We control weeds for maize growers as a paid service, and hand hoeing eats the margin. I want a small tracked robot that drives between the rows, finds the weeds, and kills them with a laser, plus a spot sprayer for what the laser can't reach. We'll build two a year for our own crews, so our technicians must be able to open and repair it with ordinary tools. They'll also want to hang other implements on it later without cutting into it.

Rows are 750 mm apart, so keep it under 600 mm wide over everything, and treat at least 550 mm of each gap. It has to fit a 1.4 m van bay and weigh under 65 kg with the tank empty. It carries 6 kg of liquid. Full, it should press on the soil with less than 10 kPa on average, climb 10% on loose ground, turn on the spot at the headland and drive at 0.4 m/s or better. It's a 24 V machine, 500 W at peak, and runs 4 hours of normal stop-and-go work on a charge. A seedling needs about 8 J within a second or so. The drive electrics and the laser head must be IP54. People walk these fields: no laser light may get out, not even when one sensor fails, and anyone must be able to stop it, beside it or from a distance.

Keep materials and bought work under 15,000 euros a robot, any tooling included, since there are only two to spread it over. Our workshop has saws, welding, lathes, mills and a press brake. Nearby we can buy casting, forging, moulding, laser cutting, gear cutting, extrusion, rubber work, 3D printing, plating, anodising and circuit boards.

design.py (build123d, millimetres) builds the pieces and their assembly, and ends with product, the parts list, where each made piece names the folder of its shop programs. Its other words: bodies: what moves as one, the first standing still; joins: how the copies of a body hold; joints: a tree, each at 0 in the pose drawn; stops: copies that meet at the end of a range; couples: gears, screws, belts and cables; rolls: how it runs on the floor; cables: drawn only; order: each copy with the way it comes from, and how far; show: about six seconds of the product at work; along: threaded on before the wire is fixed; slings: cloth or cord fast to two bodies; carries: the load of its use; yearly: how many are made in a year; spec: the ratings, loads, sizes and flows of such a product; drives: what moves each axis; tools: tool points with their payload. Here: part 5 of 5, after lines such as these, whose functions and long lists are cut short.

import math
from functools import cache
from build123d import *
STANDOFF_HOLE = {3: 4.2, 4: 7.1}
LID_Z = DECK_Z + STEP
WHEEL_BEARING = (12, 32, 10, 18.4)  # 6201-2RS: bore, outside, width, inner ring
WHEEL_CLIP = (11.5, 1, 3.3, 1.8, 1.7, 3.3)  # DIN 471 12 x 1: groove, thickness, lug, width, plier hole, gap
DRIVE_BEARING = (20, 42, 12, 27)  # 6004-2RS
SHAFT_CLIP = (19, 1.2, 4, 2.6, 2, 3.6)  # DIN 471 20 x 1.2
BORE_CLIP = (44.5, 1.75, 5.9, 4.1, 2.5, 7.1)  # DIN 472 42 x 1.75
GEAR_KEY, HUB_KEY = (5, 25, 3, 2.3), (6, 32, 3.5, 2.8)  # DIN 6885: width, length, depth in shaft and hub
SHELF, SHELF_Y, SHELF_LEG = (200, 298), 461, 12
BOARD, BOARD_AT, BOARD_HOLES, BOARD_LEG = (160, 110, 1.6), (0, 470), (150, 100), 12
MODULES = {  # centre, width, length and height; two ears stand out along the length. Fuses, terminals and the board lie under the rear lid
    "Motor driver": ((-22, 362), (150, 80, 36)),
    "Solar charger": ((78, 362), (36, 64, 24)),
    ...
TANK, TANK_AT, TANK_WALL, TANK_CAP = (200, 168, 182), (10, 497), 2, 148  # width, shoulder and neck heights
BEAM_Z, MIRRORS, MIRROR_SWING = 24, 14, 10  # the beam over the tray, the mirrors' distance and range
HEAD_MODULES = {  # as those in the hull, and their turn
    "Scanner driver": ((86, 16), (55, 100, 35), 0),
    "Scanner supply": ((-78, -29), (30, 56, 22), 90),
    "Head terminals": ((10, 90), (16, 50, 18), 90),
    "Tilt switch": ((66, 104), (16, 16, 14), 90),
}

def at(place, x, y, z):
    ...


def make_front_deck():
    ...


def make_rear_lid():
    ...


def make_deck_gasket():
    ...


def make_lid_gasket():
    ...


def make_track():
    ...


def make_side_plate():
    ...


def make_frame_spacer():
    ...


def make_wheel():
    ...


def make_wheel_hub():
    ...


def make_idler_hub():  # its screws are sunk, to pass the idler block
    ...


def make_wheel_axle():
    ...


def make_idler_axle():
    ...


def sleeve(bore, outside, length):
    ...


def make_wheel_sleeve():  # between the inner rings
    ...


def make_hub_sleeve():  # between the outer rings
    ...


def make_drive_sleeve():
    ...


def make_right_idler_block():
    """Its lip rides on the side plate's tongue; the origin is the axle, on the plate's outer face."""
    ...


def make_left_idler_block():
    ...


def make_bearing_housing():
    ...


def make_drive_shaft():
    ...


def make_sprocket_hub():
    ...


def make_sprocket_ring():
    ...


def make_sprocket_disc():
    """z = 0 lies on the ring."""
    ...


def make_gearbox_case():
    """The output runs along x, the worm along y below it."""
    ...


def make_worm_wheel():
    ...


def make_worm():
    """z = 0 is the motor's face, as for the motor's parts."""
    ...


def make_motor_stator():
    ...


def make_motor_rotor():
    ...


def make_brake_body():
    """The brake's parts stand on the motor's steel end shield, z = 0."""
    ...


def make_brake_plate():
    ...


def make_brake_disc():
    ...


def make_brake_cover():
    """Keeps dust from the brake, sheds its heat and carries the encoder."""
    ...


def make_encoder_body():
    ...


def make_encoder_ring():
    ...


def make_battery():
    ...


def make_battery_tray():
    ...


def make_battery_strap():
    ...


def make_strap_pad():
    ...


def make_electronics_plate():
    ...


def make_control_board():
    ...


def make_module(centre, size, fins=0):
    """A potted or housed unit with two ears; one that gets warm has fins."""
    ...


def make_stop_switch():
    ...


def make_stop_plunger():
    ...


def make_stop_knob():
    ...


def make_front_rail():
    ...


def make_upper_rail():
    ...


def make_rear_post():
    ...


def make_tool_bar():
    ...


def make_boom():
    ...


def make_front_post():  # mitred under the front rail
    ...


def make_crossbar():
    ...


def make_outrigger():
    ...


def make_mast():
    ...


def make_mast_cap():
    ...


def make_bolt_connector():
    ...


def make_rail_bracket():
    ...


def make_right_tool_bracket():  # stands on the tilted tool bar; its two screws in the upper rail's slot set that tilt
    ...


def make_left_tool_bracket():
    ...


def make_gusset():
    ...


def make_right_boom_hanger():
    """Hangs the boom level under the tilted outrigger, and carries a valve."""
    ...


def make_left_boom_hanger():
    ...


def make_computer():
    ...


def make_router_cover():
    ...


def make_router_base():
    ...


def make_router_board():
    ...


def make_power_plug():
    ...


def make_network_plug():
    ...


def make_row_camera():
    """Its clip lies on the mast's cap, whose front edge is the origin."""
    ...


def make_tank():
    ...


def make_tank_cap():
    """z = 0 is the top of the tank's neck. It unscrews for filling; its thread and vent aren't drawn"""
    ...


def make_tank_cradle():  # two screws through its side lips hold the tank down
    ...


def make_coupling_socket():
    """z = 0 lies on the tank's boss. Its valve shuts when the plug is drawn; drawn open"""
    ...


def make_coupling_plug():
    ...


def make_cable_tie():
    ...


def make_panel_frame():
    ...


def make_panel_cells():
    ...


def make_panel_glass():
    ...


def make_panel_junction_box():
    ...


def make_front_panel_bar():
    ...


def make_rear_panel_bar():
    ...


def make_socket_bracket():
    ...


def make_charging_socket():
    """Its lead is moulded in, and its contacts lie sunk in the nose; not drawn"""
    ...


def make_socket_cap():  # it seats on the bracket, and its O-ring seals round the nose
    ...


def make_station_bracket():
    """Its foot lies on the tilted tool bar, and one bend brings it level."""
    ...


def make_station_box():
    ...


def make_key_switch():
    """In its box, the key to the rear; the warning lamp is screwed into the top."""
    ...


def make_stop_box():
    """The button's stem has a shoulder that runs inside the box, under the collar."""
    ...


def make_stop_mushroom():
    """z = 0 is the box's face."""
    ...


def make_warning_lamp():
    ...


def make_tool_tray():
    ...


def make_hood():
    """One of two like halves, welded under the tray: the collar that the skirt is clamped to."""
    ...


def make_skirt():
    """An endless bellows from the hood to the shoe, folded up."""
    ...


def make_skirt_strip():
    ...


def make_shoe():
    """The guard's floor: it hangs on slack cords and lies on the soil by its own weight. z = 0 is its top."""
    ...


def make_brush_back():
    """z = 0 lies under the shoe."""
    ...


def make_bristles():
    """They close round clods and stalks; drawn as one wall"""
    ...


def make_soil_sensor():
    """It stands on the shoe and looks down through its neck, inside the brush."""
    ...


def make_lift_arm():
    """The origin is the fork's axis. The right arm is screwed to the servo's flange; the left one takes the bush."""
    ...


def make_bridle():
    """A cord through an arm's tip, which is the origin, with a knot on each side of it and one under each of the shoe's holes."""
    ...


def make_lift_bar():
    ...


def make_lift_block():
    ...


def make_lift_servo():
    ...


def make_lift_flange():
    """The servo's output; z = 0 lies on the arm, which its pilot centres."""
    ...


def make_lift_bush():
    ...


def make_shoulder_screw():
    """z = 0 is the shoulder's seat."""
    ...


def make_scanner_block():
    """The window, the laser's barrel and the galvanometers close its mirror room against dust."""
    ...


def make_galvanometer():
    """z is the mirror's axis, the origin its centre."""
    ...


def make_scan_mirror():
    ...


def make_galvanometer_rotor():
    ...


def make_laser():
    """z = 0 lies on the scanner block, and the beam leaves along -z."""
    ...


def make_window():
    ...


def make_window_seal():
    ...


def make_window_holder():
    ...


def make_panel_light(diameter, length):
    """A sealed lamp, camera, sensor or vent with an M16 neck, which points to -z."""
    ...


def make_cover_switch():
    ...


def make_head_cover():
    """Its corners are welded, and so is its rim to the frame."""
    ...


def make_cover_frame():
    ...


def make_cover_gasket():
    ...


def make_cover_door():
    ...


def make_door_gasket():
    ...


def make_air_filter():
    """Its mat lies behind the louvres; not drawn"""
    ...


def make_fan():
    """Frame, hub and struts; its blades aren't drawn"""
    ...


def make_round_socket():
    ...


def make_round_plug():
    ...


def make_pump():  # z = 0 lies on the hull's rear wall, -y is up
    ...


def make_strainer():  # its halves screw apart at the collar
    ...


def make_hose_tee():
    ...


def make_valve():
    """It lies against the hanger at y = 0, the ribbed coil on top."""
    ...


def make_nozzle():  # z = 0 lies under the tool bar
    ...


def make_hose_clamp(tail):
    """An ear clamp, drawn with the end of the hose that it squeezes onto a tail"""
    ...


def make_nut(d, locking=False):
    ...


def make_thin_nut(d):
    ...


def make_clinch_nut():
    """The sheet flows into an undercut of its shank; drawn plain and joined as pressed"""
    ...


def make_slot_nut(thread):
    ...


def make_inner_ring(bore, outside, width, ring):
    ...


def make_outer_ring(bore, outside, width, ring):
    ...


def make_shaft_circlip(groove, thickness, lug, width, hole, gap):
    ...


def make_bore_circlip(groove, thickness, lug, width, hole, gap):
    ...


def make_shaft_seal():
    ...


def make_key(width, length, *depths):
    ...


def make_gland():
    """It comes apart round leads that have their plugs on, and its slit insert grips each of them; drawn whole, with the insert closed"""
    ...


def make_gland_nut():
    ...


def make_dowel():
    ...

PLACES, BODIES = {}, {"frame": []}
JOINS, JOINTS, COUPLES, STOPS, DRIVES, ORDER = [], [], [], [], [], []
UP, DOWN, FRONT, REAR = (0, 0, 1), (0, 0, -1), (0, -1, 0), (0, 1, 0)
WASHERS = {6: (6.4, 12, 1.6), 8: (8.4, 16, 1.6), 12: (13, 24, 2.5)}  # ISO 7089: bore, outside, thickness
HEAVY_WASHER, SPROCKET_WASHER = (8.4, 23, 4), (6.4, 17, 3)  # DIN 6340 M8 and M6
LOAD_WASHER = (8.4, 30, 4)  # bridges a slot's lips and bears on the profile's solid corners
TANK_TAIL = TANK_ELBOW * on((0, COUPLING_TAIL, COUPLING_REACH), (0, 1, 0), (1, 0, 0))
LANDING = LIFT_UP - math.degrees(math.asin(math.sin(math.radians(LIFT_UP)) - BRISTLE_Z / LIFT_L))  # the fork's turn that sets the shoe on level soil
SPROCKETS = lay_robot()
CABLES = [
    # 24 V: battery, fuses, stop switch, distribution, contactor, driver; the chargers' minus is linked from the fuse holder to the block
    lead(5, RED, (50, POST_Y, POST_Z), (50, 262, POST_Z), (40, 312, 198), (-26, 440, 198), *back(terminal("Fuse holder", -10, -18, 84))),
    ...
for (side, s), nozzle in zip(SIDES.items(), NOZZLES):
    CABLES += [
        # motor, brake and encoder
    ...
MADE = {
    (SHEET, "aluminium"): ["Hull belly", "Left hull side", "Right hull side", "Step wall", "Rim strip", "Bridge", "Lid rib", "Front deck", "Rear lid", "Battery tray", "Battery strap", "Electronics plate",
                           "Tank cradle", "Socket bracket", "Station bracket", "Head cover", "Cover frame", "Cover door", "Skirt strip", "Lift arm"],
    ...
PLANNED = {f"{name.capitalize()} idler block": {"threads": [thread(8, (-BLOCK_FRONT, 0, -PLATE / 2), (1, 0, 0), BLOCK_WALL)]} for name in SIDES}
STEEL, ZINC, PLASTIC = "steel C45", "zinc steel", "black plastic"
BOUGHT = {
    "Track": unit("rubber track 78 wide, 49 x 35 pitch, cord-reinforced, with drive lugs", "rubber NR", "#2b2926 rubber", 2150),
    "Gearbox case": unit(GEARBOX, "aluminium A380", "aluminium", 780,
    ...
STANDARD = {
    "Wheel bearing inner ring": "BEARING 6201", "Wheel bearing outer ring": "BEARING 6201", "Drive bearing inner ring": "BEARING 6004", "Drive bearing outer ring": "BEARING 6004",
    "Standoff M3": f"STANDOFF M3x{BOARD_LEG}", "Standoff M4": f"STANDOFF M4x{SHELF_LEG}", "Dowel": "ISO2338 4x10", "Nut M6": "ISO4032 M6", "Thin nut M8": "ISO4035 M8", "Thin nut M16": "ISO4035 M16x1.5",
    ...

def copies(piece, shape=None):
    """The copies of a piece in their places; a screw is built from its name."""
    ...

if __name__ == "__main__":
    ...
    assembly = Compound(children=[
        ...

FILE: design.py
        *copies("Cable gland", make_gland()),  # Cable gland
        *copies("Gland nut", make_gland_nut()),  # Gland nut
        *copies("Vent plug", make_panel_light(20, 8)),  # Vent plug
        *copies("Pump", make_pump()),  # Pump
        *copies("Strainer", make_strainer()),  # Strainer
        *copies("Hose tee", make_hose_tee()),  # Hose tee
        *copies("Hose clamp 8", make_hose_clamp(8)),  # Hose clamp 8
        *copies("Hose clamp 10", make_hose_clamp(10)),  # Hose clamp 10
        *copies("Rear post", make_rear_post()),  # Rear post
        *copies("Worm wheel", make_worm_wheel()),  # Worm wheel
        *copies("Worm", make_worm()),  # Worm
        *copies("Motor stator", make_motor_stator()),  # Motor stator
        *copies("Motor rotor", make_motor_rotor()),  # Motor rotor
        *copies("Encoder ring", make_encoder_ring()),  # Encoder ring
        *copies("Gearbox case", make_gearbox_case()),  # Gearbox case
        *copies("Brake body", make_brake_body()),  # Brake body
        *copies("Brake plate", make_brake_plate()),  # Brake plate
        *copies("Brake disc", make_brake_disc()),  # Brake disc
        *copies("Brake cover", make_brake_cover()),  # Brake cover
        *copies("Encoder body", make_encoder_body()),  # Encoder body
        *copies("Drive shaft", make_drive_shaft()),  # Drive shaft
        *copies("Bearing housing", make_bearing_housing()),  # Bearing housing
        *copies("Shaft seal", make_shaft_seal()),  # Shaft seal
        *copies("Gear key", make_key(*GEAR_KEY)),  # Gear key
        *copies("Hub key", make_key(*HUB_KEY)),  # Hub key
        *copies("Drive sleeve", make_drive_sleeve()),  # Drive sleeve
        *copies("Shaft circlip", make_shaft_circlip(*SHAFT_CLIP)),  # Shaft circlip
        *copies("Bore circlip", make_bore_circlip(*BORE_CLIP)),  # Bore circlip
        *copies("Side plate", make_side_plate()),  # Side plate
        *copies("Wheel axle", make_wheel_axle()),  # Wheel axle
        *copies("Wheel", make_wheel()),  # Wheel
        *copies("Wheel sleeve", make_wheel_sleeve()),  # Wheel sleeve
        *copies("Axle circlip", make_shaft_circlip(*WHEEL_CLIP)),  # Axle circlip
        *copies("Wheel hub", make_wheel_hub()),  # Wheel hub
        *copies("Hub sleeve", make_hub_sleeve()),  # Hub sleeve
        *copies("Heavy washer", sleeve(*HEAVY_WASHER)),  # Heavy washer
        *copies("Sprocket washer", sleeve(*SPROCKET_WASHER)),  # Sprocket washer
        *copies("Left idler block", make_left_idler_block()),  # Left idler block
        *copies("Right idler block", make_right_idler_block()),  # Right idler block
        *copies("Idler axle", make_idler_axle()),  # Idler axle
        *copies("Idler hub", make_idler_hub()),  # Idler hub
        *copies("Frame spacer", make_frame_spacer()),  # Frame spacer
        *copies("Sprocket hub", make_sprocket_hub()),  # Sprocket hub
        *copies("Sprocket disc", make_sprocket_disc()),  # Sprocket disc
        *copies("Sprocket ring", make_sprocket_ring()),  # Sprocket ring
        *copies("Electronics plate", make_electronics_plate()),  # Electronics plate
        *copies("Motor driver", make_module(*MODULES["Motor driver"], fins=13)),  # Motor driver
        *copies("Converter", make_module(*MODULES["Converter"], fins=7)),  # Converter
        *copies("Solar charger", make_module(*MODULES["Solar charger"])),  # Solar charger
        *copies("Contactor", make_module(*MODULES["Contactor"])),  # Contactor
        *copies("Charging diode", make_module(*MODULES["Charging diode"])),  # Charging diode
        *copies("Fuse holder", make_module(*MODULES["Fuse holder"])),  # Fuse holder
        *copies("Distribution block", make_module(*MODULES["Distribution block"])),  # Distribution block
        *copies("Control board", make_control_board()),  # Control board
        *copies("Battery tray", make_battery_tray()),  # Battery tray
        *copies("Battery", make_battery()),  # Battery
        *copies("Strap pad", make_strap_pad()),  # Strap pad
        *copies("Battery strap", make_battery_strap()),  # Battery strap
        *copies("Stop switch", make_stop_switch()),  # Stop switch
        *copies("Stop plunger", make_stop_plunger()),  # Stop plunger
        *copies("Rail bracket", make_rail_bracket()),  # Rail bracket
        *copies("Deck gasket", make_deck_gasket()),  # Deck gasket
        *copies("Front deck", make_front_deck()),  # Front deck
        *copies("Computer", make_computer()),  # Computer
        *copies("Stop knob", make_stop_knob()),  # Stop knob
        *copies("Mast", make_mast()),  # Mast
        *copies("Mast cap", make_mast_cap()),  # Mast cap
        *copies("Row camera", make_row_camera()),  # Row camera
        *copies("Crossbar", make_crossbar()),  # Crossbar
        *copies("Slot nut M8", make_slot_nut(8)),  # Slot nut M8
        *copies("Front post", make_front_post()),  # Front post
        *copies("Bolt connector", make_bolt_connector()),  # Bolt connector
        *copies("Slot nut M6", make_slot_nut(6)),  # Slot nut M6
        *copies("Tank", make_tank()),  # Tank
        *copies("Cable tie", make_cable_tie()),  # Cable tie
        *copies("Lid gasket", make_lid_gasket()),  # Lid gasket
        *copies("Rear lid", make_rear_lid()),  # Rear lid
        *copies("Tank cradle", make_tank_cradle()),  # Tank cradle
        *copies("Tank cap", make_tank_cap()),  # Tank cap
        *copies("Coupling socket", make_coupling_socket()),  # Coupling socket
        *copies("Coupling plug", make_coupling_plug()),  # Coupling plug
        *copies("Front rail", make_front_rail()),  # Front rail
        *copies("Upper rail", make_upper_rail()),  # Upper rail
        *copies("Gusset", make_gusset()),  # Gusset
        *copies("Load washer", sleeve(*LOAD_WASHER)),  # Load washer
        *copies("Router base", make_router_base()),  # Router base
        *copies("Router board", make_router_board()),  # Router board
        *copies("Power plug", make_power_plug()),  # Power plug
        *copies("Network plug", make_network_plug()),  # Network plug
        *copies("Router cover", make_router_cover()),  # Router cover
        *copies("Tool bar", make_tool_bar()),  # Tool bar
        *copies("Left tool bracket", make_left_tool_bracket()),  # Left tool bracket
        *copies("Right tool bracket", make_right_tool_bracket()),  # Right tool bracket
        *copies("Station bracket", make_station_bracket()),  # Station bracket
        *copies("Key switch", make_key_switch()),  # Key switch
        *copies("Stop box", make_stop_box()),  # Stop box
        *copies("Stop mushroom", make_stop_mushroom()),  # Stop mushroom
        *copies("Radio stop", make_station_box()),  # Radio stop
        *copies("Warning lamp", make_warning_lamp()),  # Warning lamp
        *copies("Outrigger", make_outrigger()),  # Outrigger
        *copies("Left boom hanger", make_left_boom_hanger()),  # Left boom hanger
        *copies("Right boom hanger", make_right_boom_hanger()),  # Right boom hanger
        *copies("Boom", make_boom()),  # Boom
        *copies("Valve", make_valve()),  # Valve
        *copies("Nozzle", make_nozzle()),  # Nozzle
        *copies("Tool tray", make_tool_tray()),  # Tool tray
        *copies("Hood", make_hood()),  # Hood
        *copies("Scanner block", make_scanner_block()),  # Scanner block
        *copies("Dowel", make_dowel()),  # Dowel
        *copies("Galvanometer", make_galvanometer()),  # Galvanometer
        *copies("Galvanometer rotor", make_galvanometer_rotor()),  # Galvanometer rotor
        *copies("Scan mirror", make_scan_mirror()),  # Scan mirror
        *copies("Window seal", make_window_seal()),  # Window seal
        *copies("Window", make_window()),  # Window
        *copies("Window holder", make_window_holder()),  # Window holder
        *copies("Laser", make_laser()),  # Laser
        *copies("Scanner driver", make_module(*HEAD_MODULES["Scanner driver"][:2], fins=7)),  # Scanner driver
        *copies("Scanner supply", make_module(*HEAD_MODULES["Scanner supply"][:2])),  # Scanner supply
        *copies("Head terminals", make_module(*HEAD_MODULES["Head terminals"][:2])),  # Head terminals
        *copies("Tilt switch", make_module(*HEAD_MODULES["Tilt switch"][:2])),  # Tilt switch
        *copies("Down camera", make_panel_light(30, 30)),  # Down camera
        *copies("Work lamp", make_panel_light(30, 18)),  # Work lamp
        *copies("Light switch", make_panel_light(20, 18)),  # Light switch
        *copies("Cover switch", make_cover_switch()),  # Cover switch
        *copies("Head cover", make_head_cover()),  # Head cover
        *copies("Cover frame", make_cover_frame()),  # Cover frame
        *copies("Cover gasket", make_cover_gasket()),  # Cover gasket
        *copies("Cover door", make_cover_door()),  # Cover door
        *copies("Door gasket", make_door_gasket()),  # Door gasket
        *copies("Air filter", make_air_filter()),  # Air filter
        *copies("Fan", make_fan()),  # Fan
        *copies("Head socket", make_round_socket()),  # Head socket
        *copies("Camera socket", make_round_socket()),  # Camera socket
        *copies("Head plug", make_round_plug()),  # Head plug
        *copies("Camera plug", make_round_plug()),  # Camera plug
        *copies("Skirt", make_skirt()),  # Skirt
        *copies("Skirt strip", make_skirt_strip()),  # Skirt strip
        *copies("Shoe", make_shoe()),  # Shoe
        *copies("Brush back", make_brush_back()),  # Brush back
        *copies("Bristles", make_bristles()),  # Bristles
        *copies("Soil sensor", make_soil_sensor()),  # Soil sensor
        *copies("Lift servo", make_lift_servo()),  # Lift servo
        *copies("Lift flange", make_lift_flange()),  # Lift flange
        *copies("Lift arm", make_lift_arm()),  # Lift arm
        *copies("Lift bar", make_lift_bar()),  # Lift bar
        *copies("Lift block", make_lift_block()),  # Lift block
        *copies("Lift bush", make_lift_bush()),  # Lift bush
        *copies("Shoulder screw", make_shoulder_screw()),  # Shoulder screw
        *copies("Bridle", make_bridle()),  # Bridle
        *copies("Panel frame", make_panel_frame()),  # Panel frame
        *copies("Panel glass", make_panel_glass()),  # Panel glass
        *copies("Panel cells", make_panel_cells()),  # Panel cells
        *copies("Panel junction box", make_panel_junction_box()),  # Panel junction box
        *copies("Front panel bar", make_front_panel_bar()),  # Front panel bar
        *copies("Rear panel bar", make_rear_panel_bar()),  # Rear panel bar
        *copies("Socket bracket", make_socket_bracket()),  # Socket bracket
        *copies("Charging socket", make_charging_socket()),  # Charging socket
        *copies("Socket cap", make_socket_cap()),  # Socket cap
        *copies("Track", make_track()),  # Track
        *copies("Clinch nut", make_clinch_nut()),  # Clinch nut
        *copies("Thin nut M16", make_thin_nut(16)),  # Thin nut M16
        *copies("Thin nut M12", make_thin_nut(12)),  # Thin nut M12
        *copies("Washer M8", sleeve(*WASHERS[8])),  # Washer M8
        *copies("Lock nut M8", make_nut(8, locking=True)),  # Lock nut M8
        *copies("Drive bearing inner ring", make_inner_ring(*DRIVE_BEARING)),  # Drive bearing inner ring
        *copies("Drive bearing outer ring", make_outer_ring(*DRIVE_BEARING)),  # Drive bearing outer ring
        *copies("Wheel bearing outer ring", make_outer_ring(*WHEEL_BEARING)),  # Wheel bearing outer ring
        *copies("Wheel bearing inner ring", make_inner_ring(*WHEEL_BEARING)),  # Wheel bearing inner ring
        *copies("Thin nut M8", make_thin_nut(8)),  # Thin nut M8
        *copies("Standoff M4", sleeve(4, STANDOFF_HOLE[4], SHELF_LEG)),  # Standoff M4
        *copies("Standoff M3", sleeve(3, STANDOFF_HOLE[3], BOARD_LEG)),  # Standoff M3
        *copies("Lock nut M6", make_nut(6, locking=True)),  # Lock nut M6
        *copies("Nut M6", make_nut(6)),  # Nut M6
        *copies("Washer M6", sleeve(*WASHERS[6])),  # Washer M6
        *copies("Washer M12", sleeve(*WASHERS[12])),  # Washer M12
        *copies("Lock nut M5", make_nut(5, locking=True)),  # Lock nut M5
        *copies("Button screw M3x6"),  # Button screw M3x6
        *copies("Button screw M3x8"),  # Button screw M3x8
        *copies("Button screw M4x8"),  # Button screw M4x8
        *copies("Button screw M4x10"),  # Button screw M4x10
        *copies("Button screw M5x10"),  # Button screw M5x10
        *copies("Button screw M5x12"),  # Button screw M5x12
        *copies("Button screw M5x16"),  # Button screw M5x16
        *copies("Button screw M5x18"),  # Button screw M5x18
        *copies("Button screw M6x12"),  # Button screw M6x12
        *copies("Button screw M6x16"),  # Button screw M6x16
        *copies("Button screw M6x20"),  # Button screw M6x20
        *copies("Button screw M8x16"),  # Button screw M8x16
        *copies("Button screw M8x20"),  # Button screw M8x20
        *copies("Button screw M8x40"),  # Button screw M8x40
        *copies("Cap screw M8x100"),  # Cap screw M8x100
        *copies("Cap screw M3x40"),  # Cap screw M3x40
        *copies("Cap screw M4x12"),  # Cap screw M4x12
        *copies("Cap screw M4x16"),  # Cap screw M4x16
        *copies("Cap screw M4x35"),  # Cap screw M4x35
        *copies("Cap screw M6x20"),  # Cap screw M6x20
        *copies("Cap screw M6x55"),  # Cap screw M6x55
        *copies("Cap screw M8x16"),  # Cap screw M8x16
        *copies("Cap screw M8x45"),  # Cap screw M8x45
        *copies("Cap screw M8x60"),  # Cap screw M8x60
        *copies("Cap screw M12x60"),  # Cap screw M12x60
        *copies("Cap screw M6x60"),  # Cap screw M6x60
        *copies("Hexagon bolt M8x16"),  # Hexagon bolt M8x16
        *copies("Hexagon bolt M8x20"),  # Hexagon bolt M8x20
        *copies("Hexagon bolt M8x25"),  # Hexagon bolt M8x25
        *copies("Hexagon bolt M8x40"),  # Hexagon bolt M8x40
        *copies("Set screw M4x20"),  # Set screw M4x20
        *copies("Sunk screw M5x14"),  # Sunk screw M5x14
        *copies("Sunk screw M5x30"),  # Sunk screw M5x30
        *copies("Sunk screw M6x20"),  # Sunk screw M6x20
        *copies("Tapping screw 2.9x9.5"),  # Tapping screw 2.9x9.5
    ])

product = {
    "name": "Tracked weed treatment robot",
    "yearly": 2,
    "pieces": {
        **{name: {"folder": name.lower().replace(" ", "_"), "material": material, "finish": finish, **PLANNED.get(name, {})} for (material, finish), names in MADE.items() for name in names},
        **BOUGHT,
        **{name: {"bought": size, **({"finish": ZINC} if size.startswith(("ISO", "TAPPING")) else {})} for name, size in STANDARD.items()},
    },
    "bodies": BODIES,
    "joins": JOINS,
    "joints": JOINTS,
    "stops": STOPS,
    "couples": COUPLES,
    "drives": DRIVES,
    "slings": [["Skirt-1", "frame", "shoe"]],

    "rolls": {"along": FRONT, "wheels": SPROCKETS},
    "tools": [{"on": "Tank-1", "at": [*TANK_AT, LID_Z + TANK[1] / 2], "payload_kg": 6}],
    # Rails
    #   24 V main: battery 25.6 V 25 Ah, fuse 30 A, stop switch, distribution block.
    #   Charging: the solar charger (0.35 A, fuse 2 A) and the capped socket (fuse 15 A) join at the fuse holder, on the battery's side of the stop switch.
    #     The diode lets current pass only toward the battery, so the socket's contacts and its lead are dead; the socket's minus runs on from its module to the minus bar.
    #   24 V drives: block, contactor 50 A, dual driver 2 x 20 A; each motor takes 8 A rated by its 7 mm cable (phases and Hall sensors).
    #     The driver's limit is set to 13 A, which gives the peak of 25 N m. It turns on the spot at 900 rpm of the motors, with 14 of the gearboxes' 18 N m.
    #     The controller holds both motors to 350 W together, so that the whole robot stays within 500 W.
    #   24 V auxiliaries: block, control board, fuse 7.5 A. Each rail that leaves the board has a fuse of its own, under what its tracks and contacts bear:
    #   24 V armed, 1.3 A, fuse 2 A: station cable, stop button, radio stop, key switch and the arming relay; to the warning lamp, the relays' coils,
    #     and by the head's cable to its fan, work lamps, soil sensors, light switches and the scanner's supply (0.5 A, 2 x 15 V to its driver).
    #   24 V run: the run relay; to both brakes and the contactor's coil (0.8 A, fuse 1.5 A), the pump (1.3 A, fuse 2.5 A), both valves (0.4 A, fuse 1 A),
    #     the lift's servo (1 A, fuse 2 A; its pulse comes with the scanner's signals) and, through both guard relays, the laser (1.7 A, fuse 2.5 A).
    #   19 V 4 A and 12 V 2 A: converter, to the computer and the router through the deck's gland.
    #   5 V 1 A: the board's regulator, for its controller and both encoders; the two cameras hang on the computer's USB.
    # No two plugs of the board are alike: those with 24 V are Micro-Fit, those with 5 V JST XH.
    # The stop switch on the deck cuts every load, so the brakes fall in.
    # The arming relay holds itself through the station's stop button, the radio stop, the key, the cover switch, the tilt switch and a watchdog that the controller
    #   feeds every 45 ms. If one of them opens, it drops with the run relay: the contactor opens, the brakes fall in, and pump, valves, lift and laser are dead
    #   until the key's start position arms it again.
    # The robot travels with the shoe raised, and stops and sets it down for each patch. It lands on soil from 110 above to 85 below the tracks' plane, and tilts with it.
    # Two guard relays lie in series before the laser, each with a chain of its own: two soil sensors in opposite corners of the shoe, which open when the bristles leave
    #   the soil, and one light switch, which opens when daylight gets under the guard anywhere (a furrow, a clod, a hand); its filter shuts out the blue laser
    #   Run and guard relays are force-guided. The controller reads their back contacts, both chains, the run rail and the laser's supply. At each lift both chains and
    #   relays must drop, which in the dark proves the soil sensors too. If a test fails it fires no more; a patch where the guard stays open is logged, and tried again a step on.
    #   The fire line is pulled low, and a timer on the board ends each shot after 2 s.
    # The laser covers x to 90 either side and each nozzle 80 to 320. Weeds beyond the head's camera are placed by the row camera and the encoders.
    # Tank coupling, strainer, pump, tee, valves and nozzles are joined by polyurethane hoses, which stand among the cables
    "cables": CABLES,
    "order": ORDER,
    "show": [
        {"move": {"roll": 400}, "seconds": 1.6},
        {"move": {"lift": round(LANDING, 1), "shoe": -round(LANDING, 1)}, "seconds": 0.7},
        {"light": True, "seconds": 0.3},
        {"move": {"mirror across": MIRROR_SWING, "mirror along": -MIRROR_SWING}, "seconds": 0.5},
        {"move": {"mirror across": -MIRROR_SWING, "mirror along": MIRROR_SWING}, "seconds": 0.6},
        {"move": {"mirror across": 0, "mirror along": 0}, "seconds": 0.4},
        {"light": False, "seconds": 0.1},
        {"move": {"lift": 0, "shoe": 0}, "seconds": 0.7},
        {"move": {"roll": 800}, "seconds": 1.6},
    ],
    "carries": [{"on": ["Tank-1"], "newtons": 60}],
    # 500 W is the peak; stop-and-go work takes about 130. IP54 holds for the hull and the head: computer, router and running gear stand open.
    "spec": {"grams": 51000, "volts": 24, "watts": 500, "run_hours": 4, "ip": 54,
             "flows": [{"of": "water", "bar": 0, "in": [*TANK_AT, LID_Z + TANK[2]], "out": list(at(TANK_TAIL, 0, 0, -2)), "bore": 5}]},
}
